**Kick-off: 3-inch FPV racing quadcopter**

Model shops and racing clubs have asked us for a radio-controlled racing quadcopter, flown through video goggles. It has 3-inch propellers and 140 mm between diagonally opposite motors. Their pilots crash often, so the shops want it to take the spares they already stock. We plan 5,000 a year. Works cost should stay under €95, without battery, goggles or radio.

What it has to do:

- **Take-off mass:** under 250 g, the limit of the lightest drone class, with a pilot's pack of up to 100 g.
- **Supply:** four-cell pack, 14.8 V nominal and 16.8 V full, with an XT30 plug; 385 W at full throttle.
- **Thrust:** 2.8 N from each propeller at full throttle.
- **Crash strength:** each motor mount bears 50 N, up or down, without the frame breaking. That is about twenty times the take-off weight.
- **Storage:** it fits a case compartment of 210 x 190 x 60 mm with propellers and aerials on and the battery off.
- **Radio:** analogue video at 5.8 GHz and control at 2.4 GHz, both usable at 200 m in the open.
- **Camera:** the pilot can set its angle from 0 to 40° upward.
- **Surroundings:** outdoors, dry, 0 to 40 °C, with dust and cut grass.
- **Service:** a propeller is changed at the field with one spanner. Motors and boards may wait for the club bench.

Spares that must fit:

- motors held by four M2 screws on a 12 mm circle
- propellers for a 5 mm stud
- circuit boards with M2 holes at 20 x 20 mm
- cameras 19 mm wide with M2 threads in their sides

Layout, materials, processes and suppliers are open. Please come back with a design that we can cost, and say plainly where it falls short.

The designer's answer:

**1. What the brief's numbers ask for**
- A 100 g pack leaves 150 g for the dry craft. I budget 143 g.
- Four propellers at 2.8 N give 11.2 N, 4.7 times the weight of 243 g.
- 385 W at 14.8 V is 26 A, or 6.5 A a motor.
- The hardest load on the frame is the 50 N at a motor mount, not the thrust.

**2. A stretched X, because a plus puts a propeller before the camera**
- A plus layout has one propeller straight ahead of the camera, in the middle of the pilot's view.
- A square X avoids that, but leaves only 23 mm between front and rear propeller discs.
- I set the motors 86.6 mm apart across and 110 mm fore and aft. The fore-and-aft gap is then 34 mm, so the rear propellers meet less of the front ones' wake, and the pitch lever grows from 49.5 to 55 mm.
- The swept size is 163 x 186 mm, which fits the 190 x 210 mm compartment.

**3. One flat plate carries all four arms**
- A moulded carbon shell needs a heated tool and hand lay-up for every craft, which the €95 aim does not allow. Bolted single arms add screws and joints at the most loaded place.
- The bottom plate is therefore one routed profile, 3 mm thick, with arms 8.5 mm wide.
- Aluminium 7075 would be stiff enough, but on about 14 cm³ of sheet it adds some 17 g. That takes the craft to 260 g.
- The sheet is 3K carbon laminate, woven 0/90 in epoxy.

**4. The weave is turned 45° to suit the arms**
- The arms lie 51.8° from the cross axis, so a weave at 45° runs within 7° of all four.
- The weakest section is at a rear standoff hole, 48.3 mm from the motor. At least 5.65 mm of width is left, so W = 5.65 x 3² / 6 = 8.5 mm³.
- At about 450 MPa it breaks at 450 x 8.5 / 48.3 = 79 N. With the weave square to the craft, at about 200 MPa, it would break at 35 N and fail the brief.
- Arm stiffness is 3 x 47,000 x 19.1 / 48.3³ = 24 N/mm. With 21 g at the tip it resonates near 170 Hz, or 10,200 rpm. Hover needs about 15,000 rpm with blades that give 2.8 N, and about 20,000 rpm with those drawn, so steady flight stays above it.

**5. Direct-drive outrunners**
- Gearing would add shafts, bearings and teeth that break in a crash.
- I estimate that the propeller needs 0.023 N m at 33,000 rpm, which is 79 W.
- At 2,500 rpm/V the unloaded speed is 37,000 rpm, which leaves room for the drop under load. The torque constant is 3.8 mN m/A. Less 0.5 A of idle current, 6.5 A gives 0.023 N m, and the 7.4 A to which the speed controller holds each motor gives 0.026 N m.
- The stator is 15.5 mm across and 7 mm high, with nine teeth of 13 turns each. Twelve magnets run round it with a 0.25 mm gap.
- The bell takes the torque straight to the propeller. The 2 mm shaft guides it and holds it down against the thrust, in two 2 x 5 x 2.5 mm ball bearings, shielded against dust.
- The steel flux ring is pressed 0.06 mm tight into the aluminium bell, because a hot bell grows away from it. At 80 K of warming that is 11e-6 x 20.2 x 80 = 0.018 mm.

**6. Propellers that one spanner changes**
- Each bell ends in an M5 stud. A flanged lock nut of aluminium, 8 mm across flats, clamps the 6 mm hub. Four of steel would add 4 x 0.297 x (7.85 - 2.8) = 6 g.
- All threads are right-handed, so one size of nut fits all four. Its nylon ring holds 0.2 N m, over seven times the motor's peak torque.
- A blade of about 0.5 g with its centre at 18 mm pulls 0.0005 x 0.018 x 3,456² = 107 N. I estimate 27 MPa at its worst section, and 27 x 6.9 / 6 = 31 MPa on a full pack, where the limit of 7.4 A holds the speed back. Polycarbonate yields at about 60 MPa and bends before it shatters.

**7. Boards in an open stack**
- One combined board would be lower, but a single fault would scrap all of it. Three boards on 20 x 20 mm M2 screws can be replaced singly.
- The speed controller is lowest, where the motor leads arrive. The flight controller sits in the middle on silicone grommets. The transmitter is on top, with 3.4 mm of air between it and the receiver.
- The standoffs are 27 mm long. That leaves 2.85 mm between the aerial plug and the top plate, which conducts.

**8. Battery below, aerials above**
- A pack on top would cover the aerials. It goes under the plate, held by a 10 mm strap round the waist.
- Two 3 mm rubber pads keep the pack 1.35 mm off the frame screw heads.
- The video aerial is 28.5 mm long. Standing on the top plate it would reach 63 mm, over the case's 60. It therefore leans back in the tail's fork, rising 18°, with its tip clear of the carbon.

**9. A camera clamp without a bracket**
- Two 1.5 mm carbon cheeks are tabbed into both plates. One M2 screw a side is both pivot and clamp, and a wave washer keeps it tight.
- The top plate stops the tilt at -10° and 85°.

**10. How each family is made at 5,000 a year**
- *Plates and cheeks:* routed. The slots for the cheeks' tabs get dog-bone corners for the round cutter and 0.3 mm of play for uneven sheet.
- *Laminations:* 400,000 a year pay for a die, which also locks the sheets together.
- *Bells, bases, rings, shafts and standoffs:* turned; bells and bases are then milled.
- *Propellers:* 20,000 a year, injection moulded in two hands. The hub has 1° of draft.
- *Boards:* FR4, etched and reflowed.
- *Bought:* camera, receiver, bearings, magnets, aerials, plugs, screws and nuts.

**11. Leads that survive a crash**
- Three 24 AWG leads run along each arm under one wrap of tape and pass inside the standoff.
- The 16 AWG battery leads and the capacitor are tied to a notched tongue, so a pull on the plug does not reach the solder.
- Board and camera leads hang in slack loops. Either plug of such a lead comes out alone, and the flight controller stays free on its grommets.

**Order of assembly**
1. Coat and wind the stators. Press shaft and flux ring into each bell, glue in the magnets and balance it.
2. Press the bearings into the bases, bond on the stators, slide in the rotors, and fit shim and clip.
3. Put the stack screws and lowest spacers on the bottom plate, then screw on the motors from below.
4. Wind on the strap, fit the speed controller, solder the leads, and tape and tie them.
5. Add the flight controller, transmitter, nuts and plugs.
6. Stand the camera with its cheeks in the plate. Fit standoffs and top plate, then aerials, pads and propellers.

**Check against the brief**

The model that follows does not yet have three changes named below: the last cut in mass, blades with more thrust, and washers for flight controllers with plain M2 holes. The first two hold up its release.

| Target | Verdict |
|---|---|
| Under 250 g | Missed on the estimate. The budget gives 243 g, but the pieces add up to an estimated 146 g and the leads to 5 g, so 251 g in all, which would limit the pack to under 99 g. The small parts on the boards come on top. The dry craft must lose over 1 g and the weight of those parts; where has to be worked out. Weigh the first craft. |
| Four cells, XT30, 385 W | To be tested. At 14.8 V, 26 A is within the plug's short-time rating of 30 A. Unchecked, a full pack would start at about 4 x (6 x 1.13² + 0.5) = 33 A, and a run-up would draw 40 A. With 0.35 A for the boards, the speed controller is therefore set to hold each motor to (30 - 0.35) / 4 = 7.4 A, which slows the run-up. The plug's heat over a whole flight has to be measured. |
| 2.8 N a propeller | Missed on the estimate. A cautious estimate is only 650 g of lift in all, or 1.6 N each. The blades need more pitch or width, to be worked out within the 385 W and the 250 g, and tested on a thrust stand. |
| 50 N at a motor mount | To be tested on the first sheet. The sum gives 79 N at the weakest section, without the stress peak at its hole. A peak of more than 79 / 50 = 1.6 times would fail the brief, so it has to be worked out before release, and the arm widened at that hole if need be. |
| Case 210 x 190 x 60 mm | Met: 186 x 163 x about 48 mm. |
| Radio bands; 200 m | Bands met; range to be tested. |
| Camera 0 to 40° | Met: -10 to 85°. |
| 0 to 40 °C, dry, dust | To be tested: the heat of motors and speed controller in flight at 40 °C, and dust and cut grass in the motors' 0.25 mm gap and on the open boards. |
| One-spanner propeller change | Met: 8 mm spanner, with the bell held by hand. |
| Standard spares | Met for motors, propellers and cameras. Boards fit the 20 x 20 mm pattern, but the flight controller's grommets need 3 mm holes; one with plain M2 holes needs 1.5 mm washers in their place, and loses the damping. The washers are not in the model yet; please ask the shops whether they stock such flight controllers. |
| Works cost €95 | Not costed, so still open: suppliers' prices and shop times have to be added up before release. Flat routed frame parts, a lamination die and a bought camera and receiver serve it. |

**Trade-offs I accept**
- The speed controller relies on the airflow of flight. Full throttle on a bench would overheat it. It therefore senses the temperature beside its transistors and cuts the throttle back from 100 °C; whether that comes in time has to be tested on the bench. A spare speed controller must be set to the same limits of current and temperature.
- The front propellers clear the camera cheeks by 2.3 mm, and by about 1.5 mm with play and stretch.
- The flux ring is near saturation, at an estimated 2.1 T, which costs about 3 % of the flux.
- Changing a motor needs a soldering iron.
- There is no fuse. Pulling the plug isolates the craft.

design.py (build123d, millimetres) builds the pieces and their assembly, and ends with product, the parts list, where each made piece names the folder of its shop programs. Its other words: bodies: what moves as one, the first standing still; joins: how the copies of a body hold; joints: a tree, each at 0 in the pose drawn; flexible: thin and springy; cables: drawn only; order: each copy with the way it comes from, and how far; show: about six seconds of the product at work; yearly: how many are made in a year; spec: the ratings, loads, sizes and flows of such a product; drives: what moves each axis; tools: tool points with their payload; balances: it walks, flies, swims or balances; tolerances: datums, sizes and fits that matter, by piece. Part 1 of 2:

FILE: design.py
"""140 mm, 3-inch FPV racing quadcopter. The nose points to -y, the craft's left to +x."""

import functools
import math

from build123d import *


# ---- Frame. Bottom plate, top plate and camera cheeks are routed from carbon sheet
FRAME_SHEET = "3K carbon laminate, woven 0/90 in epoxy"
FIBRE_ANGLE = 45  # of the bottom plate's weave to x, so that fibres run along all four arms
WHEELBASE = 140
ARM_LENGTH = WHEELBASE / 2
MOTOR_Y = 55
MOTOR_X = math.sqrt(ARM_LENGTH**2 - MOTOR_Y**2)
PAD_T = 3  # the two grip pads keep the battery 1.3 off the heads of the frame screws
PLATE_Z, PLATE_T = PAD_T, 3  # without a battery the craft stands on its pads
DECK_Z = PLATE_Z + PLATE_T
ARM_W, ARM_ROOT_W, ARM_ROOT, ARM_FLARE = 8.5, 10.6, 26, 47
PAD_SHOULDER, PAD_WAIST, PAD_HORN = (-6.5, 9.5), (-0.5, 7.8), (5.5, 9.8)  # along and across the arm, from the motor's axis
PAD_TIP, PAD_NOTCH, PAD_CORNER_R = (12, 3.5), 9.4, 0.8
PRONG = [(2.6, -22), (6.2, -31.6), (10.8, -31.6), (14.8, -23)]
SIDE_R, TAIL_R, CROTCH_R, NOSE_R, PRONG_R = 12, 16, 2.1, 3, 0.8  # side, tail and nose radii
TONGUE_W, TONGUE_END, TONGUE_WAIST, TIE_NOTCH_R = 9, 34, 7, 1.2  # carries the capacitor and the tie of the battery leads
MOTOR_PCD, MOTOR_RELIEF_D = 12, 5.5  # 4 x M2 on a 12 circle, the standard face of this motor size
M2_CLEAR, M3_CLEAR = 2.2, 3.2
STACK_PITCH = 20  # 20 x 20 M2 stack pattern
STACK_BORE_D, STACK_BORE_DEEP = 4.2, 1.5  # sinks the screw heads under the grip pads
POST_X, POST_Y, POST_D, POST_L = 13.5, 17, 5, 27
POST_THREAD, POST_DRILLED, POST_CHAMFER = 7, 9, 0.3
TOP_Z, TOP_T = DECK_Z + POST_L, 1.5
LOBE_R, WAIST_W = 3.6, 15
TAIL_HOLLOW, TAIL_TIP = (8.4, 22.2), (5.2, 28.8)  # a hollow arc from the rear lobe to the fork
NOSE_NECK, NOSE_TIPS = (14, -22.1), [(11.2, -31), (6.4, -31)]
NOTCH_SIDE_Y, NOTCH_END_Y = -28, -22.9
SLIT_W, SLIT_MID_X, SLIT_END = 1, 5.1, (10.6, 14)
FORK_W, FORK_Y = 5.2, 22
TIE_Y, AERIAL_Z, AERIAL_RISE = 24.9, TOP_Z - 0.5, 18  # where the video aerial's axis passes its tie
TOP_HOLE_D, TOP_HOLE_YS = 2.5, (15, 19.2)
WHIP_SLOT_W, WHIP_X, WHIP_SLOT_YS = 1.5, 3.9, (17.4, 20.2)
TIE_SLOT, TIE_SLOT_X = (1, 3.8), 4
TIE_SLOT_Y = TIE_Y - (TOP_Z + TOP_T / 2 - AERIAL_Z) * math.tan(math.radians(AERIAL_RISE))
CAMERA_W = 19  # micro camera standard, with M2 side threads
CHEEK_T, CHEEK_FRONT, CHEEK_BACK, CHEEK_R = 1.5, -30.7, -21.8, 0.6
CHEEK_X = (CAMERA_W + CHEEK_T) / 2
TAB_W, TAB_Y, DOG_BONE_D = 4, -25.2, 1.1
SHEET_PLAY, TAB_PLAY = 0.3, 0.2  # across and along a mortise: the sheet's thickness strays by 0.2
GRIP_PAD, GRIP_PAD_R = [(7.5, 5.5), (13.2, 13.4), (9.8, 13.4), (9.8, 19)], 1  # half a pad, from the strap to past the frame screws
STRAP_W, STRAP_T, STRAP_SPAN = 10, 0.6, 20.9  # the battery strap passes round the plate's waist, between the pads

# ---- Motor 1507, 9 teeth and 12 poles. Heights count from the face that stands on the arm
BASE_D, BASE_T, SCALLOP_R, SCALLOP_AT = 16.4, 2.5, 4.5, 9.4
NECK_D, TUBE_D, STEP_D, RECESS_D, RECESS_DEEP = 8, 6.56, 4.2, 7.6, 1.6
BEARING_BORE, BEARING_D, BEARING_W, BEARING_RING, BALL_D, RACE_DEEP = 2, 5, 2.5, 0.45, 0.8, 0.15  # MR52ZZ
SEAT_PRESS, JOURNAL_PLAY = 0.013, 0.01  # the outer rings are a light press in seats of 5 N6, and the shaft slides through the inner ones
STATOR_Z, STATOR_D, STATOR_BORE, TEETH = 5.5, 15.5, 6.6, 9
SHEET_T, SHEETS = 0.35, 20
STATOR_H = SHEET_T * SHEETS
TUBE_TOP = STATOR_Z + STATOR_H
YOKE_D, TOOTH_W, SHOE_AT, SLOT_MOUTH, PUNCH_R = 8.6, 1.6, 6.85, 1.3, 0.2
KEY_FLAT = 0.2  # on the tube and in the stack's bore: it clocks the teeth to the leads' scallop
INTERLOCKS, INTERLOCK_AT, INTERLOCK_D, INTERLOCK_H = 3, 5.4, 0.9, 0.2  # half-sheared pegs that lock each sheet to the next
INSULATION, BARE_D = 0.12, NECK_D + 0.1  # epoxy over slots and ends; the land round the bore stays bare
COIL_FROM, COIL_TO, COIL_BUILD, COIL_RIDGES = 4.45, 6.7, (0.62, 1.32), 4
WIRE_D, WIRE_TURNS = 0.355, 13  # on each tooth, in layers of six, five and two; grade 1 enamel
POLES, AIR_GAP, MAGNET_T, MAGNET_ARC, GLUE = 12, 0.25, 1.17, 25, 0.03
BELL_D, BELL_Z, BELL_BORE = 22, 5, 20.2
RING_PRESS, RING_H, RING_CHAMFER = 0.06, 6.8, 0.2  # the ring is still tight in a bell that is 80 K warmer
RING_BORE, RING_D = STATOR_D + 2 * (AIR_GAP + MAGNET_T + GLUE), BELL_BORE + RING_PRESS
SKIRT_DEEP, RIM_H, CEILING_H, SEAT_H = 7, 9, 9.5, 12.5  # above the bell's lower edge
POCKET_H, POCKET_ARC, POCKET_D, POCKET_R = TUBE_TOP - BELL_Z, MAGNET_ARC + 0.4, BELL_BORE - 0.1, 1.05  # the lip's pockets space and stop the magnets
PUTTY_H = 3  # place and amount are found on the balancing machine, to grade G6.3
LIP_D, SEAT_D, SEAT_STEP, RIM_CHAMFER, SPOKE_KNEE = 17.2, 10.4, 0.3, 0.3, (9.2, 10.9)
SPOKES, SPOKE_W, WINDOW_D, WINDOW_R, LEDGE_D = 4, 1.4, 17, 1.1, 21.6
STUD_D, STUD_PITCH, STUD_L, STUD_THREAD, STUD_CHAMFER, STUD_ROOT_R = 5, 0.8, 13.1, 8.5, 0.5, 0.4  # M5 propeller stud
DIMPLE_D = 2.2
BOSS_D, BOSS_H, SHAFT_FLOOR_H = 7, 8, 11.6  # the shaft's hole ends under the stud, which stays solid
HEAD_D, HEAD_PRESS, HEAD_LEAD = 3, 0.02, 0.6  # the shaft's head is pressed home to that floor, and its shoulder stands on the upper inner ring
SHAFT_Z, SHAFT_CHAMFER, RELIEF_D, RELIEF_W = 0.1, 0.2, 1.9, 0.4
SHAFT_L, JOURNAL_L = BELL_Z + SHAFT_FLOOR_H - SHAFT_Z, TUBE_TOP - SHAFT_Z
CLIP_GROOVE_D, CLIP_D, CLIP_T, GROOVE_W = 1.5, 4, 0.4, 0.45  # DIN 6799 1.5
SHIM_D, SHIM_BORE, SHIM_T, END_PLAY = 3.2, 2.05, 0.2, 0.1  # the shim is chosen from 0.1 to 0.3 to leave this play
GROOVE_Z = RECESS_DEEP - END_PLAY - SHIM_T - CLIP_T

# ---- Propeller 3 inch, with 2.3 inch of pitch at its steepest: meant for 2.8 N at 33,000 rpm, where each blade pulls 107 N and its root bears 23 MPa
BLADES, HUB_D, HUB_H, HUB_BORE, HUB_DRAFT, HUB_LEAD = 3, 10.6, 6, 5.05, 1, 0.4
BLADE_ROOT_R = 0.6
GATE_AT, WELL_W, WELL_DEEP, WELL_DRAFT = 3.2, 2, 0.8, 5  # the mould's gate lies sunk in one of three wells under the nut; the other two keep the balance
BLADE_WALL = 1  # the outer blade would thin to half of this, the shop's least wall in polycarbonate
# Aerofoil, from the round nose to the bevelled trailing edge: share of the chord, of the wall, and of the thickness beyond the wall
AEROFOIL = [(0.03, 0.88, 0.42), (0.11, 1, 0.77), (0.25, 1, 0.98), (0.45, 1, 0.96), (0.7, 1, 0.66), (0.86, 1, 0.33), (0.94, 0.9, 0.15), (1, 0.4, 0)]
# radius, leading edge (across, up), trailing edge (across, up), thickness, camber
BLADE_ROWS = [
    (3.2, 3.0, 4.2, -2.4, 1.5, 2.4, 0.1),
    (6.0, 4.4, 4.8, -4.3, 0.3, 2.2, 0.4),
    (9.0, 5.4, 5.3, -5.6, -0.9, 1.9, 0.6),
    (14.0, 5.9, 5.4, -5.9, -0.8, 1.5, 0.7),
    (20.0, 6.2, 5.4, -5.5, 0.4, 1.3, 0.6),
    (26.0, 6.0, 5.4, -4.3, 1.7, 1.2, 0.5),
    (32.0, 5.2, 5.4, -2.8, 3.3, 1.1, 0.3),
    (35.5, 3.7, 5.4, -1.7, 4.4, 1.0, 0.1),
    (37.2, 2.4, 5.4, -1.1, 4.8, 1.0, 0.0),
    (38.1, 1.0, 5.3, -0.4, 5.1, 1.0, 0.0),
]
NUT_AF, NUT_H, NUT_HEX_H, NUT_FLANGE_D, NUT_FLANGE_T, NUT_CROWN_D = 8, 7.1, 4.6, 11.8, 1, 7.6  # DIN 6926 M5

# Rear right, front right, rear left, front left: side, end, hand (1 anticlockwise), blade angle, spoke angle, nut angle
ROTORS = [(-1, 1, -1, 25, 75, 15), (-1, -1, 1, 87, 40, 10), (1, 1, 1, 35, 60, 5), (1, -1, -1, 90, 42, 35)]

# ---- Camera. Lengths count forward from its pivot
PIVOT_Y, PIVOT_Z, TILT = -28, DECK_Z + 17, 15
TILT_DOWN, TILT_UP = -10, 85  # the top plate stops it at both ends
CASE_BACK, CASE_NOSE, CASE_NOSE_W, CASE_CORNER, CASE_WALL = 4.6, 3.2, 12.8, 2.5, 1.2
LUG_H, LUG_NOSE, LUG_THREAD, CAMERA_SCREW_L = 4.4, 2.4, 5.1, 6  # thread and screw lengths
WAVE_WASHER = (5, 2.2, 0.5)  # DIN 137 M2, as fitted: it keeps the tilt clamp tight
LENS_THREAD_D, LENS_D, LENS_HEAD, LENS_FRONT, LOCK_RING_D, LOCK_RING_T, GLASS_D = 8, 12.2, 6.2, 10.5, 11.6, 1.8, 8.2
BAFFLE_DS, BAFFLE_STEP = (5.6, 2.6), 0.6  # the steps that show through the front glass
LENS_PITCH, LENS_BACK, SENSOR_BOARD_T = 0.5, 1.5, 1  # M8 x 0.5 lens mount
BOARD_SCREW_D, BOARD_SCREW_L, BOARD_SCREW_AT, BOARD_BOSS_D = 1.2, 3, 6.8, 2.6
BOARD_SCREWS = [(side * BOARD_SCREW_AT, side * BOARD_SCREW_AT) for side in (-1, 1)]

# ---- Stack
SPACER_AF, SPACER_H, STACK_SCREW_L = 4, 5, 25
GROMMET_D, GROMMET_WAIST, GROMMET_LIP = 4.4, 3, 1.5
ESC_T, FC_T, VTX_T = 1.6, 1.2, 1.0
ESC_Z = DECK_Z + SPACER_H
FC_Z = ESC_Z + ESC_T + SPACER_H + GROMMET_LIP
VTX_Z = FC_Z + FC_T + GROMMET_LIP + SPACER_H
BOARD_W, BOARD_R = 27.4, 2
ESC_WING, ESC_SPINE, ESC_TAIL = (31.6, 20.6), 17, (-15.2, 19.2)
PHASE_X, PHASE_PITCH, PHASE_HOLE_D, PHASE_PAD, SOLDER_H = 14.2, 3.4, 1.0, (2.2, 2.6), 1
BATTERY_PAD, BATTERY_HOLE_D = (5.7, 16.4), 2.4
CAP_D, CAP_L, CAP_PITCH, CAP_LEG_D, CAP_HOLE_D, CAP_Y, CAP_REACH = 8, 11.5, 3.5, 0.6, 0.8, 17, 3.5
CAP_Z = DECK_Z + CAP_D / 2
VTX_BODY, VTX_EAR_R = (21, 26), 3
PROCESSOR, PROCESSOR_X = (7, 7, 0.6), 2.6
RECEIVER, RECEIVER_T, RECEIVER_X, FOAM_T = (12, 15), 0.8, 1.6, 0.8  # taped on the processor, with 3.4 of air to the hot transmitter
SH_PITCH, SH_DEPTH, SH_H, SH_MOUTH_H, SH_MOUTH_DEEP, SH_PLUG_OUT = 1, 4.25, 2.9, 1.9, 3, 2  # JST SH, side entry
PLUG_GRIP = 0.04  # a plug is so much wider than its socket
HARNESS_Y, SIDE_SOCKET_X, END_SOCKET_Y = -13, -11.8, 12.3  # mouths of the sockets
UFL_Y, UFL_D, UFL_H = 10.6, 2, 1.25  # U.FL

# ---- Leads and aerials
PHASE_D, POWER_D, SIGNAL_D, RECEIVER_WIRE_D, COAX_D, WHIP_D = 1.4, 2.9, 0.55, 0.8, 1.1, 0.9
PHASE_SPREAD = 1.45
SLEEVE_AT, SLEEVE_L, SLEEVE_WALL = 52.5, 8, 0.3
GATE, GATE_STEP = (12, 19.9, DECK_Z + 0.8), (-0.4, 0.55, 1.3)  # where a motor's leads, in a slanting row, pass the standoff and the cheek
WHIP_SLEEVE_D, WHIP_SLEEVE_L, WHIP_SLEEVE_Z = 1.45, 4, TOP_Z - 2.2
TAPE_AT, TAPE_W, TAPE_T = {1: 28, -1: 31.8}, 7.8, 0.2
BALUN_D, BALUN_END, STUB_D, AERIAL_TIP = FORK_W, 8.3, 2.8, 22.5  # lengths count from the tie
BALUN_START, NECK_START, AERIAL_BUTT = -1.8, -2.6, -6  # the neck bears under the root of the fork
TIE_W, TIE_T, TIE_HEAD = 2.5, 0.8, (3.6, 3.4)
LEAD_TIE_Y = 29.5
XT30, XT30_KEY, XT30_PITCH, XT30_PIN_D, XT30_WALL, XT30_RECESS = (10.2, 5.2, 10.5), 1.5, 5, 2, 0.6, 1
XT30_RIM, XT30_GRIP, XT30_GRIP_DEEP = 1.2, (2.8, 6), 0.15
XT30_AT, XT30_HEADING, XT30_ACROSS = (14.3, 59.5, DECK_Z + 7.5), (0.5, 0.8, -0.35), (0.8, -0.1, 0.6)

BOTTOM = (Align.CENTER, Align.CENTER, Align.MIN)
CORNERS = [(side, end) for side, end, *_ in ROTORS]
STACK_HOLES = [(side * STACK_PITCH / 2, end * STACK_PITCH / 2) for side, end in CORNERS]
POSTS = [(side * POST_X, end * POST_Y) for side, end in CORNERS]
MORTISES = [(side * CHEEK_X, TAB_Y) for side in (-1, 1)]
WHIP_SLOT_END = (WHIP_X, WHIP_SLOT_YS[1])
TIED_LEAD = Vector(POWER_D, math.sqrt((CAP_D + POWER_D) ** 2 - POWER_D**2)) / 2  # the battery leads lie side by side on the capacitor
PHASE_PADS = {(side, end): [(side * PHASE_X, end * (k + 0.5) * PHASE_PITCH) for k in range(3)] for side, end in CORNERS}


def arm_angle(side, end):
    return math.degrees(math.atan2(end * MOTOR_Y, side * MOTOR_X))


def on_arm(side, end, along=0.0, z=0.0):
    """A place on an arm's centre line, with x pointing to the motor."""
    return Rot(0, 0, arm_angle(side, end)) * Pos(along, 0, z)


MOTOR_SCREWS = [on_arm(*corner, ARM_LENGTH) * place for corner in CORNERS for place in PolarLocations(MOTOR_PCD / 2, 4, 45)]


def nearest(sketch, *points):
    return [sketch.vertices().sort_by_distance((x, y, 0))[0] for x, y in points]


def both_sides(*points):
    return [(side * x, y) for x, y in points for side in (-1, 1)]


def turned(profile):
    """A body of revolution about z from (radius, height) points."""
    with BuildPart() as body:
        with BuildSketch(Plane.XZ):
            Polygon(*profile, align=None)
        revolve(axis=Axis.Z)
    return body.part


def drill_point(d, angle=140):
    return d / 2 / math.tan(math.radians(angle / 2))


# ================================================================ frame
def mortise_sketch():
    """The slot for a cheek's tab, with a dog bone in each corner."""
    w, length, inset = CHEEK_T + SHEET_PLAY, TAB_W + TAB_PLAY, DOG_BONE_D * 0.7
    with BuildSketch() as mortise:
        Rectangle(w, length)
        with GridLocations(w - inset + 0.4, length - inset, 2, 2):
            Circle(DOG_BONE_D / 2)
    return mortise.sketch


def arm_sketch():
    shoulder, waist, horn, tip = [(ARM_LENGTH + x, y) for x, y in (PAD_SHOULDER, PAD_WAIST, PAD_HORN, PAD_TIP)]
    with BuildSketch() as arm:
        with BuildLine():
            Polyline((0, 0), (0, ARM_ROOT_W / 2), (ARM_ROOT, ARM_W / 2), (ARM_FLARE, ARM_W / 2))
            TangentArc((ARM_FLARE, ARM_W / 2), shoulder, tangent=(1, 0))
            ThreePointArc(shoulder, waist, horn)
            Line(horn, tip)
            TangentArc((ARM_LENGTH + PAD_NOTCH, 0), tip, tangent=(0, 1))
            mirror(about=Plane.XZ)
        make_face()
        fillet(nearest(arm, *[(x, s * y) for x, y in (shoulder, horn, tip) for s in (-1, 1)]), PAD_CORNER_R)
    return arm.sketch


def make_bottom_plate():
    arm, mortise = arm_sketch(), mortise_sketch()
    slope = MOTOR_X / MOTOR_Y
    with BuildPart() as plate:
        with BuildSketch() as outline:
            with Locations(*[on_arm(*corner) for corner in CORNERS]):
                add(arm)
            Polygon((0, 0), *[(-x, y) for x, y in PRONG[::-1]], *PRONG, align=None)
            fillet(nearest(outline, *both_sides((ARM_ROOT_W / 2, 0))), SIDE_R)
            fillet(nearest(outline, (0, ARM_ROOT_W / 2 / slope)), TAIL_R)
            fillet(nearest(outline, *both_sides(PRONG[3])), CROTCH_R)
            fillet(nearest(outline, *both_sides(PRONG[0])), NOSE_R)
            fillet(nearest(outline, *both_sides(*PRONG[1:3])), PRONG_R)
            RectangleRounded(TONGUE_W, TONGUE_END, PRONG_R, align=(Align.CENTER, Align.MIN))
            fillet(nearest(outline, *both_sides((TONGUE_W / 2, POST_Y))), NOSE_R)
            with Locations(*both_sides((TONGUE_WAIST / 2 + TIE_NOTCH_R, LEAD_TIE_Y))):
                SlotCenterToCenter(TIE_W, 2 * TIE_NOTCH_R, rotation=90, mode=Mode.SUBTRACT)
            with Locations(*MORTISES):
                add(mortise, mode=Mode.SUBTRACT)
        extrude(amount=PLATE_T)
        with Locations(*[on_arm(*corner, ARM_LENGTH) for corner in CORNERS]):
            Hole(MOTOR_RELIEF_D / 2)
        with Locations(*MOTOR_SCREWS, *STACK_HOLES):
            Hole(M2_CLEAR / 2)
        with Locations(*POSTS):
            Hole(M3_CLEAR / 2)
        with Locations(*STACK_HOLES):
            Cylinder(STACK_BORE_D / 2, STACK_BORE_DEEP, align=BOTTOM, mode=Mode.SUBTRACT)
    return plate.part


def make_top_plate():
    mortise = mortise_sketch()
    inset = POST_X - WAIST_W / 2
    waist_r = (inset**2 + POST_Y**2 - LOBE_R**2) / (2 * (inset + LOBE_R))  # touches both lobes
    touch = Vector(POST_X, POST_Y) + Vector(waist_r - inset, -POST_Y).normalized() * LOBE_R
    rear, front = (touch.X, touch.Y), (touch.X, -touch.Y)
    lobe_end = (POST_X + LOBE_R * math.cos(math.radians(50)), -POST_Y - LOBE_R * math.sin(math.radians(50)))
    lobe_top, cheek = (POST_X, POST_Y + LOBE_R), (NOSE_TIPS[1][0], NOTCH_SIDE_Y)
    # The fork narrows to the aerial's own section, so that the tie draws the aerial up into a seat
    rise = math.radians(AERIAL_RISE)
    widest = (FORK_W / 2, TIE_Y + (TOP_Z - AERIAL_Z) / math.tan(rise))
    root = (math.sqrt((FORK_W / 2) ** 2 - ((widest[1] - FORK_Y) * math.sin(rise)) ** 2), FORK_Y)
    fork = [TAIL_TIP, (FORK_W / 2, TAIL_TIP[1])]
    with BuildPart() as plate:
        with BuildSketch() as outline:
            with BuildLine():
                Polyline(*fork, widest)
                TangentArc(widest, root, tangent=(0, -1))
                Line(root, (0, FORK_Y))
                ThreePointArc(lobe_top, TAIL_HOLLOW, TAIL_TIP)
                ThreePointArc(lobe_top, (POST_X + LOBE_R, POST_Y), rear)
                ThreePointArc(rear, (WAIST_W / 2, 0), front)
                ThreePointArc(front, (POST_X + LOBE_R, -POST_Y), lobe_end)
                Polyline(lobe_end, NOSE_NECK, *NOSE_TIPS, cheek)
                TangentArc((0, NOTCH_END_Y), cheek, tangent=(1, 0))
                mirror(about=Plane.YZ)
            make_face()
            fillet(nearest(outline, *both_sides(*fork, root, *NOSE_TIPS)), PRONG_R)
            fillet(nearest(outline, *both_sides(NOSE_NECK, cheek)), NOSE_R)
            for side in (-1, 1):
                with BuildLine(mode=Mode.PRIVATE) as slit:
                    ThreePointArc((side * SLIT_END[0], SLIT_END[1]), (side * SLIT_MID_X, 0), (side * SLIT_END[0], -SLIT_END[1]))
                SlotArc(slit.edge(), SLIT_W, mode=Mode.SUBTRACT)
            with Locations(*MORTISES):
                add(mortise, mode=Mode.SUBTRACT)
            with Locations(*both_sides((TIE_SLOT_X, TIE_SLOT_Y))):
                SlotOverall(TIE_SLOT[1], TIE_SLOT[0], rotation=90, mode=Mode.SUBTRACT)
            with Locations(*both_sides((WHIP_X, sum(WHIP_SLOT_YS) / 2))):
                SlotCenterToCenter(WHIP_SLOT_YS[1] - WHIP_SLOT_YS[0], WHIP_SLOT_W, rotation=90, mode=Mode.SUBTRACT)
        extrude(amount=TOP_T)
        with Locations(*POSTS):
            Hole(M3_CLEAR / 2)
        with Locations(*[(0, y) for y in TOP_HOLE_YS]):
            Hole(TOP_HOLE_D / 2)
    return plate.part


def make_camera_cheek():
    """Lies flat, with its origin on the camera's pivot: x points to the tail, y up."""
    low, high, tab = DECK_Z - PIVOT_Z, TOP_Z - PIVOT_Z, TAB_Y - PIVOT_Y
    with BuildPart() as cheek:
        with BuildSketch() as outline:
            with Locations(((CHEEK_FRONT + CHEEK_BACK) / 2 - PIVOT_Y, (low + high) / 2)):
                RectangleRounded(CHEEK_BACK - CHEEK_FRONT, POST_L, CHEEK_R)
            with Locations((tab, (low - PLATE_T + high + TOP_T) / 2)):
                RectangleRounded(TAB_W, PLATE_T + POST_L + TOP_T, CHEEK_R / 2)
            with Locations((tab, (low + high) / 2)), GridLocations(TAB_W + DOG_BONE_D, POST_L, 2, 2):
                Circle(DOG_BONE_D / 2, mode=Mode.SUBTRACT)  # lets the shoulders seat
        extrude(amount=CHEEK_T)
        Hole(M2_CLEAR / 2)
    return cheek.part


def make_standoff():
    """Tapped M3 at both ends; the diamond knurl that the lathe rolls from end to end is not drawn"""
    core = 2.5
    hole = turned([(0, 0), (1.5, 0), (1.5, POST_THREAD), (core / 2, POST_THREAD), (core / 2, POST_DRILLED), (0, POST_DRILLED + drill_point(core))])
    with BuildPart() as post:
        Cylinder(POST_D / 2, POST_L, align=BOTTOM)
        chamfer(post.edges().filter_by(GeomType.CIRCLE), POST_CHAMFER)
        with Locations(Location(), Location((0, 0, POST_L), (180, 0, 0))):
            add(hole, mode=Mode.SUBTRACT)
    return post.part


def make_battery_pad():
    with BuildPart() as pad:
        with BuildSketch() as outline:
            Polygon(*GRIP_PAD, *[(-x, y) for x, y in GRIP_PAD[::-1]], align=None)
            fillet(outline.vertices(), GRIP_PAD_R)
        extrude(amount=PAD_T)
    return pad.part


def make_battery_strap():
    """Hook-and-loop strap, wound up while no battery is fitted: two layers on the deck, three below. The origin is on the plate's underside."""
    with BuildPart() as strap:
        with BuildSketch(Plane.XZ):
            with Locations((0, (PLATE_T - STRAP_T) / 2)):
                RectangleRounded(STRAP_SPAN + 4 * STRAP_T, PLATE_T + 5 * STRAP_T, 2 * STRAP_T)
            Rectangle(STRAP_SPAN, PLATE_T, align=(Align.CENTER, Align.MIN), mode=Mode.SUBTRACT)
        extrude(amount=STRAP_W / 2, both=True)
    return strap.part


# ================================================================ motor
def base_profile():
    lead, seat = 0.2, (BEARING_D - SEAT_PRESS) / 2
    return [
        (RECESS_D / 2, 0), (BASE_D / 2, 0), (BASE_D / 2, BASE_T - 0.3), (BASE_D / 2 - 0.3, BASE_T), (NECK_D / 2 + 0.6, BASE_T), (NECK_D / 2, BASE_T + 0.6),
        (NECK_D / 2, STATOR_Z), (TUBE_D / 2, STATOR_Z), (TUBE_D / 2, TUBE_TOP - lead), (TUBE_D / 2 - lead, TUBE_TOP),
        (seat + lead, TUBE_TOP), (seat, TUBE_TOP - lead), (seat, TUBE_TOP - BEARING_W), (STEP_D / 2, TUBE_TOP - BEARING_W),
        (STEP_D / 2, RECESS_DEEP + BEARING_W), (seat, RECESS_DEEP + BEARING_W), (seat, RECESS_DEEP + lead), (seat + lead, RECESS_DEEP), (RECESS_D / 2, RECESS_DEEP),
    ]


def make_motor_base():
    """A four-armed foot with the bearing tube; the leads leave through a scallop."""
    blank = turned(base_profile())
    with BuildPart() as base:
        add(blank)
        with PolarLocations(SCALLOP_AT, 4):
            Cylinder(SCALLOP_R, BASE_T, align=BOTTOM, mode=Mode.SUBTRACT)
        with PolarLocations(MOTOR_PCD / 2, 4, 45):
            Hole(1)
        with Locations((TUBE_D / 2 - KEY_FLAT, 0, STATOR_Z)):
            Box(1, TUBE_D, STATOR_H, align=(Align.MIN, Align.CENTER, Align.MIN), mode=Mode.SUBTRACT)
    return base.part


def teeth_sketch():
    with BuildSketch() as outline:
        Circle(STATOR_D / 2)
        RegularPolygon(SHOE_AT, TEETH, major_radius=False, rotation=180 / TEETH, mode=Mode.SUBTRACT)
        with PolarLocations(SHOE_AT, TEETH, 180 / TEETH):
            Rectangle(3, SLOT_MOUTH, mode=Mode.SUBTRACT)
        with PolarLocations(0, TEETH):
            Rectangle(SHOE_AT + PUNCH_R, TOOTH_W, align=(Align.MIN, Align.CENTER))
        Circle(YOKE_D / 2)
        fillet(outline.vertices(), PUNCH_R)
    return outline.sketch


def stator_bore_sketch():
    with BuildSketch() as bore:
        Circle(STATOR_BORE / 2)
        with Locations((STATOR_BORE / 2 - KEY_FLAT, 0)):
            Rectangle(1, STATOR_BORE, align=(Align.MIN, Align.CENTER), mode=Mode.SUBTRACT)
    return bore.sketch


def make_end_lamination():
    """The top sheet: holes take the pegs of the sheet below, so that the stack ends flat."""
    teeth, bore = teeth_sketch(), stator_bore_sketch()
    with BuildPart() as sheet:
        extrude(teeth, amount=SHEET_T)
        extrude(bore, amount=SHEET_T, mode=Mode.SUBTRACT)
        with PolarLocations(INTERLOCK_AT, INTERLOCKS):
            Hole(INTERLOCK_D / 2)
    return sheet.part


def make_lamination():
    pierced = make_end_lamination()
    with BuildPart() as sheet:
        add(pierced)
        with Locations((0, 0, INTERLOCK_H)), PolarLocations(INTERLOCK_AT, INTERLOCKS):
            Cylinder(INTERLOCK_D / 2, SHEET_T, align=BOTTOM)
    return sheet.part


def make_stator_coating():
    """Epoxy fused on the whole stack; the pole faces are wiped bare."""
    teeth = teeth_sketch()
    with BuildPart() as coat:
        with BuildSketch(Plane.XY.offset(-INSULATION)):
            add(teeth)
            offset(amount=INSULATION)
            Circle(STATOR_D / 2 - PUNCH_R, mode=Mode.INTERSECT)
            Circle(BARE_D / 2, mode=Mode.SUBTRACT)
        extrude(amount=STATOR_H + 2 * INSULATION)
        extrude(teeth, amount=STATOR_H, mode=Mode.SUBTRACT)
    return coat.part


def make_winding():
    """Nine coils that thicken toward the shoes, and the ring of links under the stack."""
    step, side = (COIL_TO - COIL_FROM) / COIL_RIDGES, TOOTH_W / 2 + INSULATION
    build = [side + COIL_BUILD[0] + (COIL_BUILD[1] - COIL_BUILD[0]) * k / (COIL_RIDGES - 1) for k in range(COIL_RIDGES)]
    valleys = [(COIL_FROM + k * step, build[max(k - 1, 0)] - 0.25) for k in range(COIL_RIDGES + 1)]
    with BuildPart() as coil:
        with BuildSketch(Plane.XY.offset(STATOR_H / 2)):
            with BuildLine():
                Polyline(valleys[0], (COIL_FROM, side), (COIL_TO, side), valleys[-1])
                for k in range(COIL_RIDGES):
                    ThreePointArc(valleys[k], (COIL_FROM + (k + 0.5) * step, build[k] - 0.05), valleys[k + 1])
            make_face()
        with BuildSketch(Plane.YZ.offset(COIL_FROM), mode=Mode.PRIVATE) as tooth:
            with Locations((0, STATOR_H / 2)):
                RectangleRounded(2 * side, STATOR_H + 2 * INSULATION, INSULATION / 4)
        sweep(path=tooth.sketch.wire())
    with BuildPart() as winding:
        with PolarLocations(0, TEETH):
            add(coil.part)
        with BuildSketch(Plane.XY.offset(-0.25)):
            Circle(COIL_FROM + 0.15)
            Circle(COIL_FROM - 0.3, mode=Mode.SUBTRACT)
        extrude(amount=-0.7)
    return winding.part


def bell_profile():
    r, stud, end, hole = BELL_D / 2, STUD_D / 2, SEAT_H + STUD_L, HEAD_D / 2
    return [
        (0, SHAFT_FLOOR_H), (hole, SHAFT_FLOOR_H), (hole, BOSS_H + 0.3), (hole + 0.3, BOSS_H), (BOSS_D / 2, BOSS_H), (BOSS_D / 2, CEILING_H),
        (LIP_D / 2, CEILING_H), (LIP_D / 2, SKIRT_DEEP), (BELL_BORE / 2, SKIRT_DEEP), (BELL_BORE / 2, 0.3), (BELL_BORE / 2 + 0.3, 0),
        (r - 0.2, 0), (r, 0.2), (r, RIM_H - RIM_CHAMFER), SPOKE_KNEE, (SEAT_D / 2, SEAT_H - SEAT_STEP), (SEAT_D / 2, SEAT_H),
        (stud, SEAT_H), (stud, end - STUD_CHAMFER), (stud - STUD_CHAMFER, end), (0, end),
    ]


def pocket_sketch():
    """The seat of one magnet's end in the lip, about the x axis."""
    side = Vector(BELL_D, 0).rotate(Axis.Z, POCKET_ARC / 2)
    with BuildSketch() as pocket:
        Polygon((0, 0), (side.X, -side.Y), (side.X, side.Y), align=None)
        Circle(POCKET_D / 2, mode=Mode.INTERSECT)
        fillet(pocket.vertices().group_by(Axis.X)[1], POCKET_R)
        Circle(STATOR_D / 2, mode=Mode.SUBTRACT)
    return pocket.sketch


def window_sketch(outer_d):
    """The four openings between the spokes, out to a diameter."""
    with BuildSketch() as windows:
        Circle(outer_d / 2)
        Circle(SEAT_D / 2 + 0.1, mode=Mode.SUBTRACT)
        with PolarLocations(0, SPOKES):
            Rectangle(BELL_D, SPOKE_W, align=(Align.MIN, Align.CENTER), mode=Mode.SUBTRACT)
        fillet(windows.vertices(), WINDOW_R)
    return windows.sketch


@functools.cache
def make_bell():
    """Skirt, castellated lip, four sloping spokes, shaft boss, propeller seat and M5 stud in one piece."""
    blank, ledges, windows, pocket = turned(bell_profile()), window_sketch(LEDGE_D), window_sketch(WINDOW_D), pocket_sketch()
    with BuildPart() as bell:
        add(blank)
        fillet(bell.edges().filter_by_position(Axis.Z, SEAT_H, SEAT_H).filter_by(GeomType.CIRCLE).sort_by(SortBy.RADIUS)[0], STUD_ROOT_R)
        with BuildSketch(), PolarLocations(0, POLES):
            add(pocket)
        extrude(amount=POCKET_H, mode=Mode.SUBTRACT)
        extrude(Pos(0, 0, RIM_H) * ledges, amount=SEAT_H, mode=Mode.SUBTRACT)
        extrude(Pos(0, 0, POCKET_H) * windows, amount=SEAT_H, mode=Mode.SUBTRACT)
    return bell.part


def make_dimpled_bell():
    plain = make_bell()
    with BuildPart() as bell:
        add(plain)
        with Locations((0, 0, SEAT_H + STUD_L - DIMPLE_D / 2)):
            Cone(0, DIMPLE_D / 2, DIMPLE_D / 2, align=BOTTOM, mode=Mode.SUBTRACT)
    return bell.part


def tube(d, bore, height, edge=0.0):
    with BuildPart() as ring:
        Cylinder(d / 2, height, align=BOTTOM)
        Hole(bore / 2)
        if edge:
            chamfer(ring.edges().filter_by(GeomType.CIRCLE), edge)
    return ring.part


def make_flux_ring():
    return tube(RING_D, RING_BORE, RING_H, RING_CHAMFER)


def ring_segment(r, thickness, height, arc):
    with BuildPart() as segment:
        with BuildSketch(Plane.XZ.rotated((0, 0, -arc / 2))):
            with Locations((r, 0)):
                Rectangle(thickness, height, align=Align.MIN)
        revolve(axis=Axis.Z, revolution_arc=arc)
    return segment.part


def make_magnet():
    return ring_segment(STATOR_D / 2 + AIR_GAP, MAGNET_T, STATOR_H, MAGNET_ARC)


def make_balancing_putty():
    """A dab in the gap between two magnets."""
    return ring_segment(RING_BORE / 2 - 1, 1, PUTTY_H, 360 / POLES - MAGNET_ARC)


def shaft_profile():
    r, head, groove = (BEARING_BORE - JOURNAL_PLAY) / 2, (HEAD_D + HEAD_PRESS) / 2, GROOVE_Z - SHAFT_Z
    return [
        (0, 0), (r - SHAFT_CHAMFER, 0), (r, SHAFT_CHAMFER), (r, groove), (CLIP_GROOVE_D / 2, groove), (CLIP_GROOVE_D / 2, groove + GROOVE_W), (r, groove + GROOVE_W),
        (r, JOURNAL_L - RELIEF_W), (RELIEF_D / 2, JOURNAL_L - RELIEF_W), (RELIEF_D / 2, JOURNAL_L), (head, JOURNAL_L),
        (head, SHAFT_L - HEAD_LEAD), (head - SHAFT_CHAMFER, SHAFT_L), (0, SHAFT_L),
    ]


def make_shaft():
    return turned(shaft_profile())


def make_shim():
    return tube(SHIM_D, SHIM_BORE, SHIM_T)


def make_e_clip():
    with BuildPart() as clip:
        with BuildSketch():
            Circle(CLIP_D / 2)
            Circle(CLIP_GROOVE_D / 2, mode=Mode.SUBTRACT)
            Polygon((0, -0.64), (0.6, -0.64), (CLIP_D / 2, -1), (CLIP_D / 2, 1), (0.6, 0.64), (0, 0.64), align=None, mode=Mode.SUBTRACT)
        extrude(amount=CLIP_T)
    return clip.part


def ball_row(d):
    """The ring that balls of this size sweep in the inner raceway."""
    with BuildPart() as row, Locations((0, 0, BEARING_W / 2)):
        Torus(BEARING_BORE / 2 + BEARING_RING - RACE_DEEP + BALL_D / 2, d / 2)
    return row.part


def make_bearing_outer():
    """The outer ring with its two shields, and the balls as one ring"""
    r, race, shield = BEARING_D / 2, BEARING_D / 2 - BEARING_RING, BEARING_BORE / 2 + BEARING_RING + 0.03
    ring = turned([(race, 0), (r - 0.1, 0), (r, 0.1), (r, BEARING_W - 0.1), (r - 0.1, BEARING_W), (race, BEARING_W), (race, BEARING_W - 0.15), (shield, BEARING_W - 0.15), (shield, 0.15), (race, 0.15)])
    balls = ball_row(BALL_D - 0.02)
    with BuildPart() as outer:
        add([ring, balls])
    return outer.part


def make_bearing_inner():
    ring, raceway = tube(BEARING_BORE + 2 * BEARING_RING, BEARING_BORE, BEARING_W), ball_row(BALL_D)
    with BuildPart() as inner:
        add(ring)
        add(raceway, mode=Mode.SUBTRACT)
    return inner.part


# ================================================================ propellers
def camber_point(row, s, hand):
    """The blade's middle surface at the share s of the chord."""
    radius, lead_y, lead_z, trail_y, trail_z, _, camber = row
    return Vector(radius, hand * (lead_y + (trail_y - lead_y) * s), lead_z + (trail_z - lead_z) * s + 4 * camber * s * (1 - s))


def blade_section(row, hand):
    """An aerofoil, thickest at a third of the chord: one curve from the trailing edge along the face, round the nose and back."""
    back = [(math.sqrt(s), (wall * BLADE_WALL + swell * (row[5] - BLADE_WALL)) / 2) for s, wall, swell in AEROFOIL]
    steps, heights = zip(*[(-u, -z) for u, z in reversed(back)], (0, 0), *back)
    points = [camber_point(row, u * u, hand) + (0, 0, z) for u, z in zip(steps, heights)]
    return Face(Wire([Edge.make_spline(points, parameters=list(steps)), Edge.make_line(points[-1], points[0])]))


def blade(hand):
    sections = [blade_section(row, hand) for row in BLADE_ROWS]
    with BuildPart() as wing:
        loft(sections)
    return wing.part


def gate_well():
    """A round-ended notch that opens into the hub's bore, along x from its floor."""
    with BuildPart() as well:
        with BuildSketch():
            SlotCenterPoint((GATE_AT / 2, 0), (GATE_AT, 0), WELL_W)
        extrude(amount=WELL_DEEP, taper=-WELL_DRAFT)
    return well.part


def propeller(hand):
    lean, bore, wing, well = HUB_H / 2 * math.tan(math.radians(HUB_DRAFT)), HUB_BORE / 2, blade(hand), gate_well()
    rim, floor = HUB_D / 2 - lean, HUB_H - WELL_DEEP
    with BuildPart() as prop:
        with BuildSketch(Plane.XZ.rotated((0, 0, 180 / BLADES))):
            with BuildLine():
                Polyline((rim, HUB_H), (bore + lean, HUB_H), (bore, floor), (bore + 1.2 * lean, HUB_LEAD), (bore + HUB_LEAD + lean, 0), (rim, 0))
                ThreePointArc((rim, 0), (HUB_D / 2, HUB_H / 2), (rim, HUB_H))
            make_face()
        revolve(axis=Axis.Z)
        with PolarLocations(0, BLADES):
            add(wing)
        fillet(prop.edges(Select.NEW), BLADE_ROOT_R)
        with Locations((0, 0, floor)), PolarLocations(0, BLADES, 180):
            add(well, mode=Mode.SUBTRACT)
    return prop.part


def make_propeller_ccw():
    return propeller(1)


def make_propeller_cw():
    return propeller(-1)


def make_prop_nut():
    """Flanged nut with a nylon locking ring under its crown."""
    corner, crown = NUT_AF / math.sqrt(3), NUT_CROWN_D / 2
    flange = turned([(0, 0), (NUT_FLANGE_D / 2 - 0.2, 0), (NUT_FLANGE_D / 2, 0.2), (NUT_FLANGE_D / 2, NUT_FLANGE_T), (NUT_AF / 2 - 0.1, 2 * NUT_FLANGE_T), (0, 2 * NUT_FLANGE_T)])
    bevel = turned([(0, 0), (corner + 0.1, 0), (corner + 0.1, NUT_HEX_H - 0.5), (crown, NUT_HEX_H), (0, NUT_HEX_H)])
    with BuildPart() as nut:
        with BuildSketch():
            RegularPolygon(corner, 6)
        extrude(amount=NUT_HEX_H)
        add(bevel, mode=Mode.INTERSECT)
        add(flange)
        Cylinder(crown, NUT_H, align=BOTTOM)
        fillet(nut.edges().group_by(Axis.Z)[-1], 0.8)
        with Locations((0, 0, NUT_H)):
            CounterBoreHole(STUD_D / 2, STUD_D / 2 + 0.3, 0.4)
    return nut.part


# ================================================================ camera: z is the optical axis, y up
def octagon(width, corner):
    with BuildSketch() as section:
        Rectangle(width, width)
        chamfer(section.vertices(), corner)
    return section.sketch


def make_camera_case():
    full, nose, room = octagon(CAMERA_W - 0.4, CASE_CORNER), octagon(CASE_NOSE_W, CASE_CORNER), octagon(CAMERA_W - 2 * CASE_WALL, CASE_CORNER)
    with BuildPart() as case:
        extrude(full, amount=-CASE_BACK)
        loft([full.face(), Pos(0, 0, CASE_NOSE) * nose.face()])
        extrude(Pos(0, 0, -CASE_BACK) * room, amount=CASE_BACK - LUG_H / 2, mode=Mode.SUBTRACT)
        with Locations((0, 0, (LUG_NOSE - LUG_H / 2) / 2)):
            Box(CAMERA_W, LUG_H, LUG_NOSE + LUG_H / 2)
        with Locations(*[(x, y, -CASE_BACK) for x, y in BOARD_SCREWS]):
            Cylinder(BOARD_BOSS_D / 2, BOARD_SCREW_L, align=BOTTOM)
            Cylinder(BOARD_SCREW_D / 2, BOARD_SCREW_L, align=BOTTOM, mode=Mode.SUBTRACT)
        Hole(LENS_THREAD_D / 2)
        with Locations(*[Location((side * CAMERA_W / 2, 0, 0), (0, side * 90, 0)) for side in (-1, 1)]):
            Hole(1, LUG_THREAD)
    return case.part


def make_camera_lens():
    """Barrel, fluted lock ring, hood and baffle."""
    ring_top, r = CASE_NOSE + LOCK_RING_T, LENS_THREAD_D / 2
    barrel = turned([
        (0, -LENS_BACK), (r, -LENS_BACK), (r, CASE_NOSE), (LOCK_RING_D / 2, CASE_NOSE), (LOCK_RING_D / 2, ring_top), (r + 0.8, ring_top), (r + 0.8, LENS_HEAD - 0.6), (LENS_D / 2, LENS_HEAD + 0.4),
        (LENS_D / 2, LENS_FRONT - 1.1), (LENS_D / 2 - 1.2, LENS_FRONT), (GLASS_D / 2 + 0.3, LENS_FRONT), (GLASS_D / 2, LENS_FRONT - 0.4), (GLASS_D / 2, LENS_FRONT - 1.2), (0, LENS_FRONT - 1.2),
    ])
    with BuildPart() as lens:
        add(barrel)
        with Locations((0, 0, CASE_NOSE)), PolarLocations(LOCK_RING_D / 2 + 0.1, 24):
            Cylinder(0.4, LOCK_RING_T, align=BOTTOM, mode=Mode.SUBTRACT)
        with Locations((0, 0, LENS_FRONT - 1.2)):
            CounterBoreHole(BAFFLE_DS[1] / 2, BAFFLE_DS[0] / 2, BAFFLE_STEP, 2 * BAFFLE_STEP)
    return lens.part


def make_camera_glass():
    with BuildPart() as glass:
        with BuildSketch(Plane.XZ):
            with BuildLine():
                Polyline((0, 0), (0, -1.2), (GLASS_D / 2, -1.2), (GLASS_D / 2, -0.6))
                TangentArc((0, 0), (GLASS_D / 2, -0.6), tangent=(1, 0))
            make_face()
        revolve(axis=Axis.Z)
    return glass.part


def make_camera_board():
    """Closes the back of the case; the image sensor stands on it"""
    outline = octagon(CAMERA_W - 0.8, CASE_CORNER)
    with BuildPart() as board:
        extrude(outline, amount=-SENSOR_BOARD_T)
        Box(7, 6, 1, align=BOTTOM)
        with Locations(*BOARD_SCREWS):
            Hole(BOARD_SCREW_D / 2 + 0.05)
    return board.part


# ================================================================ stack
def make_speed_controller():
    with BuildPart() as board:
        with BuildSketch() as outline:
            Rectangle(BOARD_W, BOARD_W)
            Rectangle(*ESC_WING)
            with Locations((0, sum(ESC_TAIL) / 2)):
                Rectangle(ESC_SPINE, ESC_TAIL[1] - ESC_TAIL[0])
            fillet(outline.vertices(), 0.7)
        extrude(amount=ESC_T)
        with Locations(*STACK_HOLES):
            Hole(M2_CLEAR / 2)
        with Locations(*[pad for pads in PHASE_PADS.values() for pad in pads]):
            Hole(PHASE_HOLE_D / 2)
        with Locations(*both_sides(BATTERY_PAD)):
            Hole(BATTERY_HOLE_D / 2)
        with Locations(*both_sides((CAP_PITCH / 2, CAP_Y))):
            Hole(CAP_HOLE_D / 2)
    return board.part


def make_flight_controller():
    with BuildPart() as board:
        with BuildSketch():
            RectangleRounded(BOARD_W, BOARD_W, BOARD_R)
        extrude(amount=FC_T)
        with Locations(*STACK_HOLES):
            Hole(GROMMET_WAIST / 2)
    return board.part


def make_video_transmitter():
    ear_x = STACK_PITCH / 2 + VTX_EAR_R
    with BuildPart() as board:
        with BuildSketch() as outline:
            Rectangle(*VTX_BODY)
            with GridLocations(0, STACK_PITCH, 1, 2):
                SlotOverall(2 * ear_x, 2 * VTX_EAR_R)
            fillet(nearest(outline, *[(side * VTX_BODY[0] / 2, end * (STACK_PITCH / 2 - VTX_EAR_R)) for side, end in CORNERS]), 1)
        extrude(amount=VTX_T)
        with Locations(*STACK_HOLES):
            Hole(M2_CLEAR / 2)
    return board.part


def hex_nut(across, height, bore):
    with BuildPart() as nut:
        with BuildSketch():
            RegularPolygon(across / 2, 6, major_radius=False)
            Circle(bore / 2, mode=Mode.SUBTRACT)
        extrude(amount=height)
    return nut.part


def make_stack_spacer():
    return hex_nut(SPACER_AF, SPACER_H, 2)


def make_stack_nut():
    return hex_nut(SPACER_AF, 1.6, 2)


def make_grommet():
    r, waist, top = GROMMET_D / 2, GROMMET_WAIST / 2, FC_T + GROMMET_LIP
    return turned([(1, -GROMMET_LIP), (r - 0.4, -GROMMET_LIP), (r, -GROMMET_LIP / 2), (r, 0), (waist, 0), (waist, FC_T), (r, FC_T), (r, top - GROMMET_LIP / 2), (r - 0.4, top), (1, top)])

def plug_nose(ways, grip=0.0):
    """The keyed section that enters a socket, in the plane of its mouth."""
    with BuildSketch(Plane.XZ) as nose:
        with Locations((0, SH_H / 2)):
            Rectangle(ways * SH_PITCH + 0.6 + grip, SH_MOUTH_H)
        with Locations((0, SH_H / 2 - 0.4)):
            Rectangle(ways * SH_PITCH + 1.2, 0.6)
    return nose.sketch


def make_socket(ways):
    """Stands on z = 0 with its mouth at y = 0, facing -y."""
    nose = plug_nose(ways)
    with BuildPart() as socket:
        Box((ways + 2) * SH_PITCH, SH_DEPTH, SH_H, align=(Align.CENTER, Align.MIN, Align.MIN))
        extrude(nose, amount=SH_MOUTH_DEEP, dir=(0, 1, 0), mode=Mode.SUBTRACT)
    return socket.part


def make_plug(ways):
    nose = plug_nose(ways, PLUG_GRIP)
    with BuildPart() as plug:
        with Locations((0, 0, SH_H / 2)):
            Box((ways + 2) * SH_PITCH, SH_PLUG_OUT, SH_H - 0.3, align=(Align.CENTER, Align.MAX, Align.CENTER))
        extrude(nose, amount=SH_MOUTH_DEEP, dir=(0, 1, 0))
        with Locations((0, -SH_PLUG_OUT, SH_H / 2)), GridLocations(SH_PITCH, 0, ways, 1):
            Box(0.82, 0.6, 1.1, mode=Mode.SUBTRACT)
    return plug.part


def make_aerial_socket():
    with BuildPart() as socket:
        Box(2.6, 2.6, 0.35, align=BOTTOM)
        Cylinder(UFL_D / 2, UFL_H, align=BOTTOM)
    return socket.part


def make_aerial_plug():
    """A cap over the socket, with the crimp for the coaxial lead toward +y."""
    with BuildPart() as plug:
        with Locations((0, 0, 0.45)):
            Cylinder(UFL_D / 2 + 0.3, 1.9, align=BOTTOM)
        with Locations((0, 1.5, 1.65)):
            Box(1.5, 3, 1.4)
        Cylinder((UFL_D - PLUG_GRIP) / 2, UFL_H, align=BOTTOM, mode=Mode.SUBTRACT)
    return plug.part


def make_solder_joint():
    """The bead on a phase pad, over the lead's end."""
    with BuildPart() as bead:
        with BuildSketch():
            SlotOverall(PHASE_PAD[1], PHASE_PAD[0], rotation=90)
        extrude(amount=SOLDER_H)
        fillet(bead.edges().group_by(Axis.Z)[-1], 0.9 * SOLDER_H)
    return bead.part


def make_capacitor():
    """Lies along y on the plate's tongue, with the origin on its axis; its legs are bent up into their holes."""
    leg_end = ESC_Z + ESC_T + 0.6 - CAP_Z
    with BuildPart() as cap:
        with BuildSketch(Plane.XZ.offset(-CAP_REACH)):
            Circle(CAP_D / 2)
        extrude(amount=-CAP_L)
        fillet(cap.edges().filter_by(GeomType.CIRCLE), 0.5)
        for side in (-1, 1):
            x = side * CAP_PITCH / 2
            with BuildLine() as leg:
                FilletPolyline((x, 0, leg_end), (x, 0, 0), (x, CAP_REACH + 0.5, 0), radius=1)
            with BuildSketch(Plane.XY.offset(leg_end)):
                with Locations((x, 0)):
                    Circle(CAP_LEG_D / 2)
            sweep(path=leg.wire())
    return cap.part


def make_processor():
    with BuildPart() as chip:
        Box(*PROCESSOR, align=BOTTOM)
    return chip.part


def make_receiver():
    """Board, radio chip, processor and crystal."""
    with BuildPart() as receiver:
        Box(*RECEIVER, RECEIVER_T, align=BOTTOM)
        for place, size in (((0.5, 3), (4, 4, 0.9)), ((2, -3.5), (5, 5, 0.9)), ((-3.2, 3), (2, 2.5, 0.7))):
            with Locations((*place, RECEIVER_T)):
                Box(*size, align=BOTTOM)
    return receiver.part


def make_foam_tape():
    with BuildPart() as tape:
        Box(*PROCESSOR[:2], FOAM_T, align=BOTTOM)
    return tape.part


# ================================================================ leads and aerials
def make_lead_sleeve():
    """Heat-shrink tube round the three phase leads; it lies along x."""
    height, width = PHASE_D + 0.2, 2 * PHASE_SPREAD + PHASE_D + 0.3
    with BuildPart() as sleeve:
        with BuildSketch(Plane.YZ):
            with Locations((0, height / 2 + SLEEVE_WALL)):
                SlotOverall(width + 2 * SLEEVE_WALL, height + 2 * SLEEVE_WALL)
                SlotOverall(width, height, mode=Mode.SUBTRACT)
        extrude(amount=SLEEVE_L)
    return sleeve.part


def make_arm_tape():
    """One wrap of cloth tape round the arm and its leads; it lies along x."""
    half, crest = ARM_W / 2, (PHASE_SPREAD + PHASE_D / 2, PHASE_D + 0.15)
    with BuildPart() as tape:
        with BuildSketch(Plane.YZ):
            inside = Polygon((-half, -PLATE_T), (half, -PLATE_T), (half, 0), crest, (-crest[0], crest[1]), (-half, 0), align=None)
            offset(amount=TAPE_T)
            add(inside, mode=Mode.SUBTRACT)
        extrude(amount=TAPE_W)
    return tape.part


def make_video_aerial():
    """Sleeve dipole under shrink tube, along z, with the origin in its tie."""
    stub, balun = STUB_D / 2, BALUN_D / 2
    body = turned([(0, AERIAL_BUTT), (stub, AERIAL_BUTT), (stub, NECK_START), (balun, BALUN_START), (balun, BALUN_END), (stub, BALUN_END), (stub, AERIAL_TIP), (0, AERIAL_TIP)])
    with BuildPart() as aerial:
        add(body)
        fillet(aerial.edges().filter_by(GeomType.CIRCLE).filter_by_position(Axis.Z, BALUN_END, BALUN_END).sort_by(SortBy.RADIUS)[-1], 1.1)
        fillet(aerial.edges().filter_by(GeomType.CIRCLE).sort_by(Axis.Z)[-1], 0.5)
    return aerial.part


def cable_tie(bundle, head_at, head_angle):
    """A tie drawn tight round a section; the bundle runs along y."""
    with BuildPart() as tie:
        with BuildSketch(Plane.XZ):
            add(bundle)
            offset(amount=TIE_T)
            with Locations(head_at):
                Rectangle(*TIE_HEAD, rotation=head_angle)
            add(bundle, mode=Mode.SUBTRACT)
        extrude(amount=TIE_W / 2, both=True)
    return tie.part


def taut_outline(*circles):
    """The section inside a band that is stretched anticlockwise round these circles (x, y, radius); a corner has no radius."""
    runs = []
    for (x0, y0, r0), (x1, y1, r1) in zip(circles, circles[1:] + circles[:1]):
        way = Vector(x1 - x0, y1 - y0)
        out = way.normalized().rotate(Axis.Z, -math.degrees(math.acos((r0 - r1) / way.length)))
        runs.append((Vector(x0, y0) + out * r0, Vector(x1, y1) + out * r1))
    with BuildSketch() as section:
        with BuildLine():
            for (start, end), (following, _) in zip(runs, runs[1:] + runs[:1]):
                Line(start, end)
                if end != following:
                    TangentArc(end, following, tangent=end - start)
        make_face()
    return section.sketch


def make_aerial_tie():
    """Square to the aerial: over it, down through both slots of the fork and tight under it, where the head lies. The origin is on the aerial's axis."""
    rise, leg, r = math.radians(AERIAL_RISE), TIE_SLOT_X - TIE_SLOT[0] / 2, BALUN_D / 2
    lower, upper = [(z - AERIAL_Z + way * TIE_W / 2 * math.sin(rise)) / math.cos(rise) for z, way in ((TOP_Z, -1), (TOP_Z + TOP_T, 1))]
    bundle = taut_outline((leg, lower, 0), (leg, upper, 0), (0, 0, r), (-leg, upper, 0), (-leg, lower, 0), (0, 0, r))
    return cable_tie(bundle, (leg - 0.4, -r - 0.4), 45)


def make_lead_tie():
    """Binds both battery leads and the capacitor to the plate's tongue, whose notches take the pull on the plug. The origin is on the capacitor's axis."""
    edge, low, (x, y, _) = TONGUE_WAIST / 2, PLATE_Z - CAP_Z, TIED_LEAD
    can = (0, 0, CAP_D / 2)
    bundle = taut_outline((edge, low, 0), can, (x, y, POWER_D / 2), (-x, y, POWER_D / 2), can, (-edge, low, 0))
    return cable_tie(bundle, ((CAP_D + TIE_HEAD[0]) / 2, 0), 0)


def make_whip_sleeve():
    """Heat-shrink tube that guards a receiver aerial in its slot through the top plate."""
    return tube(WHIP_SLEEVE_D, WHIP_D + 0.05, WHIP_SLEEVE_L)


def make_battery_plug():
    """XT30 housing, keyed by two bevels; the leads enter at z = 0 and the mouth is at the top."""
    with BuildSketch() as section:
        Rectangle(*XT30[:2])
        chamfer(section.vertices().group_by(Axis.X)[0], XT30_KEY)
        fillet(section.vertices(), 0.4)
    with BuildSketch() as room:
        add(section.sketch)
        offset(amount=-XT30_WALL, kind=Kind.INTERSECTION)
    with BuildPart() as housing:
        extrude(section.sketch, amount=XT30[2])
        extrude(room.sketch, amount=XT30_RECESS, mode=Mode.SUBTRACT)
        extrude(Pos(0, 0, XT30[2] - 6) * room.sketch, amount=6, mode=Mode.SUBTRACT)
        with Locations((XT30[0] / 2, 0, XT30_RIM)):
            Box(2 * XT30_GRIP_DEEP, *XT30_GRIP, align=BOTTOM, mode=Mode.SUBTRACT)
        with Locations((0, 0, XT30_RIM)), GridLocations(0, XT30[1], 1, 2):
            Box(XT30[0] - 2 * XT30_KEY - 1, 2 * XT30_GRIP_DEEP, XT30_GRIP[1], align=BOTTOM, mode=Mode.SUBTRACT)
        with GridLocations(XT30_PITCH, 0, 2, 1):
            Hole(XT30_PIN_D / 2)
    return housing.part


def make_battery_pin():
    r, top = XT30_PIN_D / 2, XT30[2] - 0.8
    return turned([(0, 0), (r + 0.4, 0), (r + 0.4, XT30_RECESS), (r, XT30_RECESS), (r, top - 0.4), (r - 0.4, top), (0, top)])


def make_screw(d, length, head_d, head_h, key=0.0, dome=0.0):
    """A socket screw if it has a key size, else one with a cross recess."""
    with BuildPart() as screw:
        with BuildSketch(Plane.XZ):
            with BuildLine():
                rim, flat = (head_d / 2, head_h - (dome or 0.2)), (head_d * 0.23 if dome else head_d / 2 - 0.2, head_h)
                Polyline(flat, (0, head_h), (0, -length), (d * 0.38, -length), (d / 2, d * 0.12 - length), (d / 2, 0), (head_d / 2, 0), rim)
                RadiusArc(flat, rim, head_d * 0.6)
            make_face()
        revolve(axis=Axis.Z)
        with BuildSketch(Plane.XY.offset(head_h)):
            if key:
                RegularPolygon(key / 2, 6, major_radius=False)
            else:
                Rectangle(d, d / 4)
                Rectangle(d / 4, d)
        extrude(amount=-0.6 * head_h, mode=Mode.SUBTRACT)
    return screw.part


# ================================================================ places
UPSIDE_DOWN = Rot(180, 0, 0)
FEET = [on_arm(*corner, ARM_LENGTH, DECK_Z) for corner in CORNERS]
AXES = [Pos(side * MOTOR_X, end * MOTOR_Y, DECK_Z) for side, end in CORNERS]
BELLS = [axis * Rot(0, 0, rotor[4]) for axis, rotor in zip(AXES, ROTORS)]
PROPS = [axis * Pos(0, 0, BELL_Z + SEAT_H) * Rot(0, 0, rotor[3]) for axis, rotor in zip(AXES, ROTORS)]
NUTS = [axis * Pos(0, 0, BELL_Z + SEAT_H + HUB_H) * Rot(0, 0, rotor[5]) for axis, rotor in zip(AXES, ROTORS)]
BEARING_ZS = (RECESS_DEEP, TUBE_TOP - BEARING_W)
SPACER_ZS = (DECK_Z, ESC_Z + ESC_T, VTX_Z - SPACER_H)
CAMERA = Pos(0, PIVOT_Y, PIVOT_Z) * Rot(90 - TILT, 0, 0)
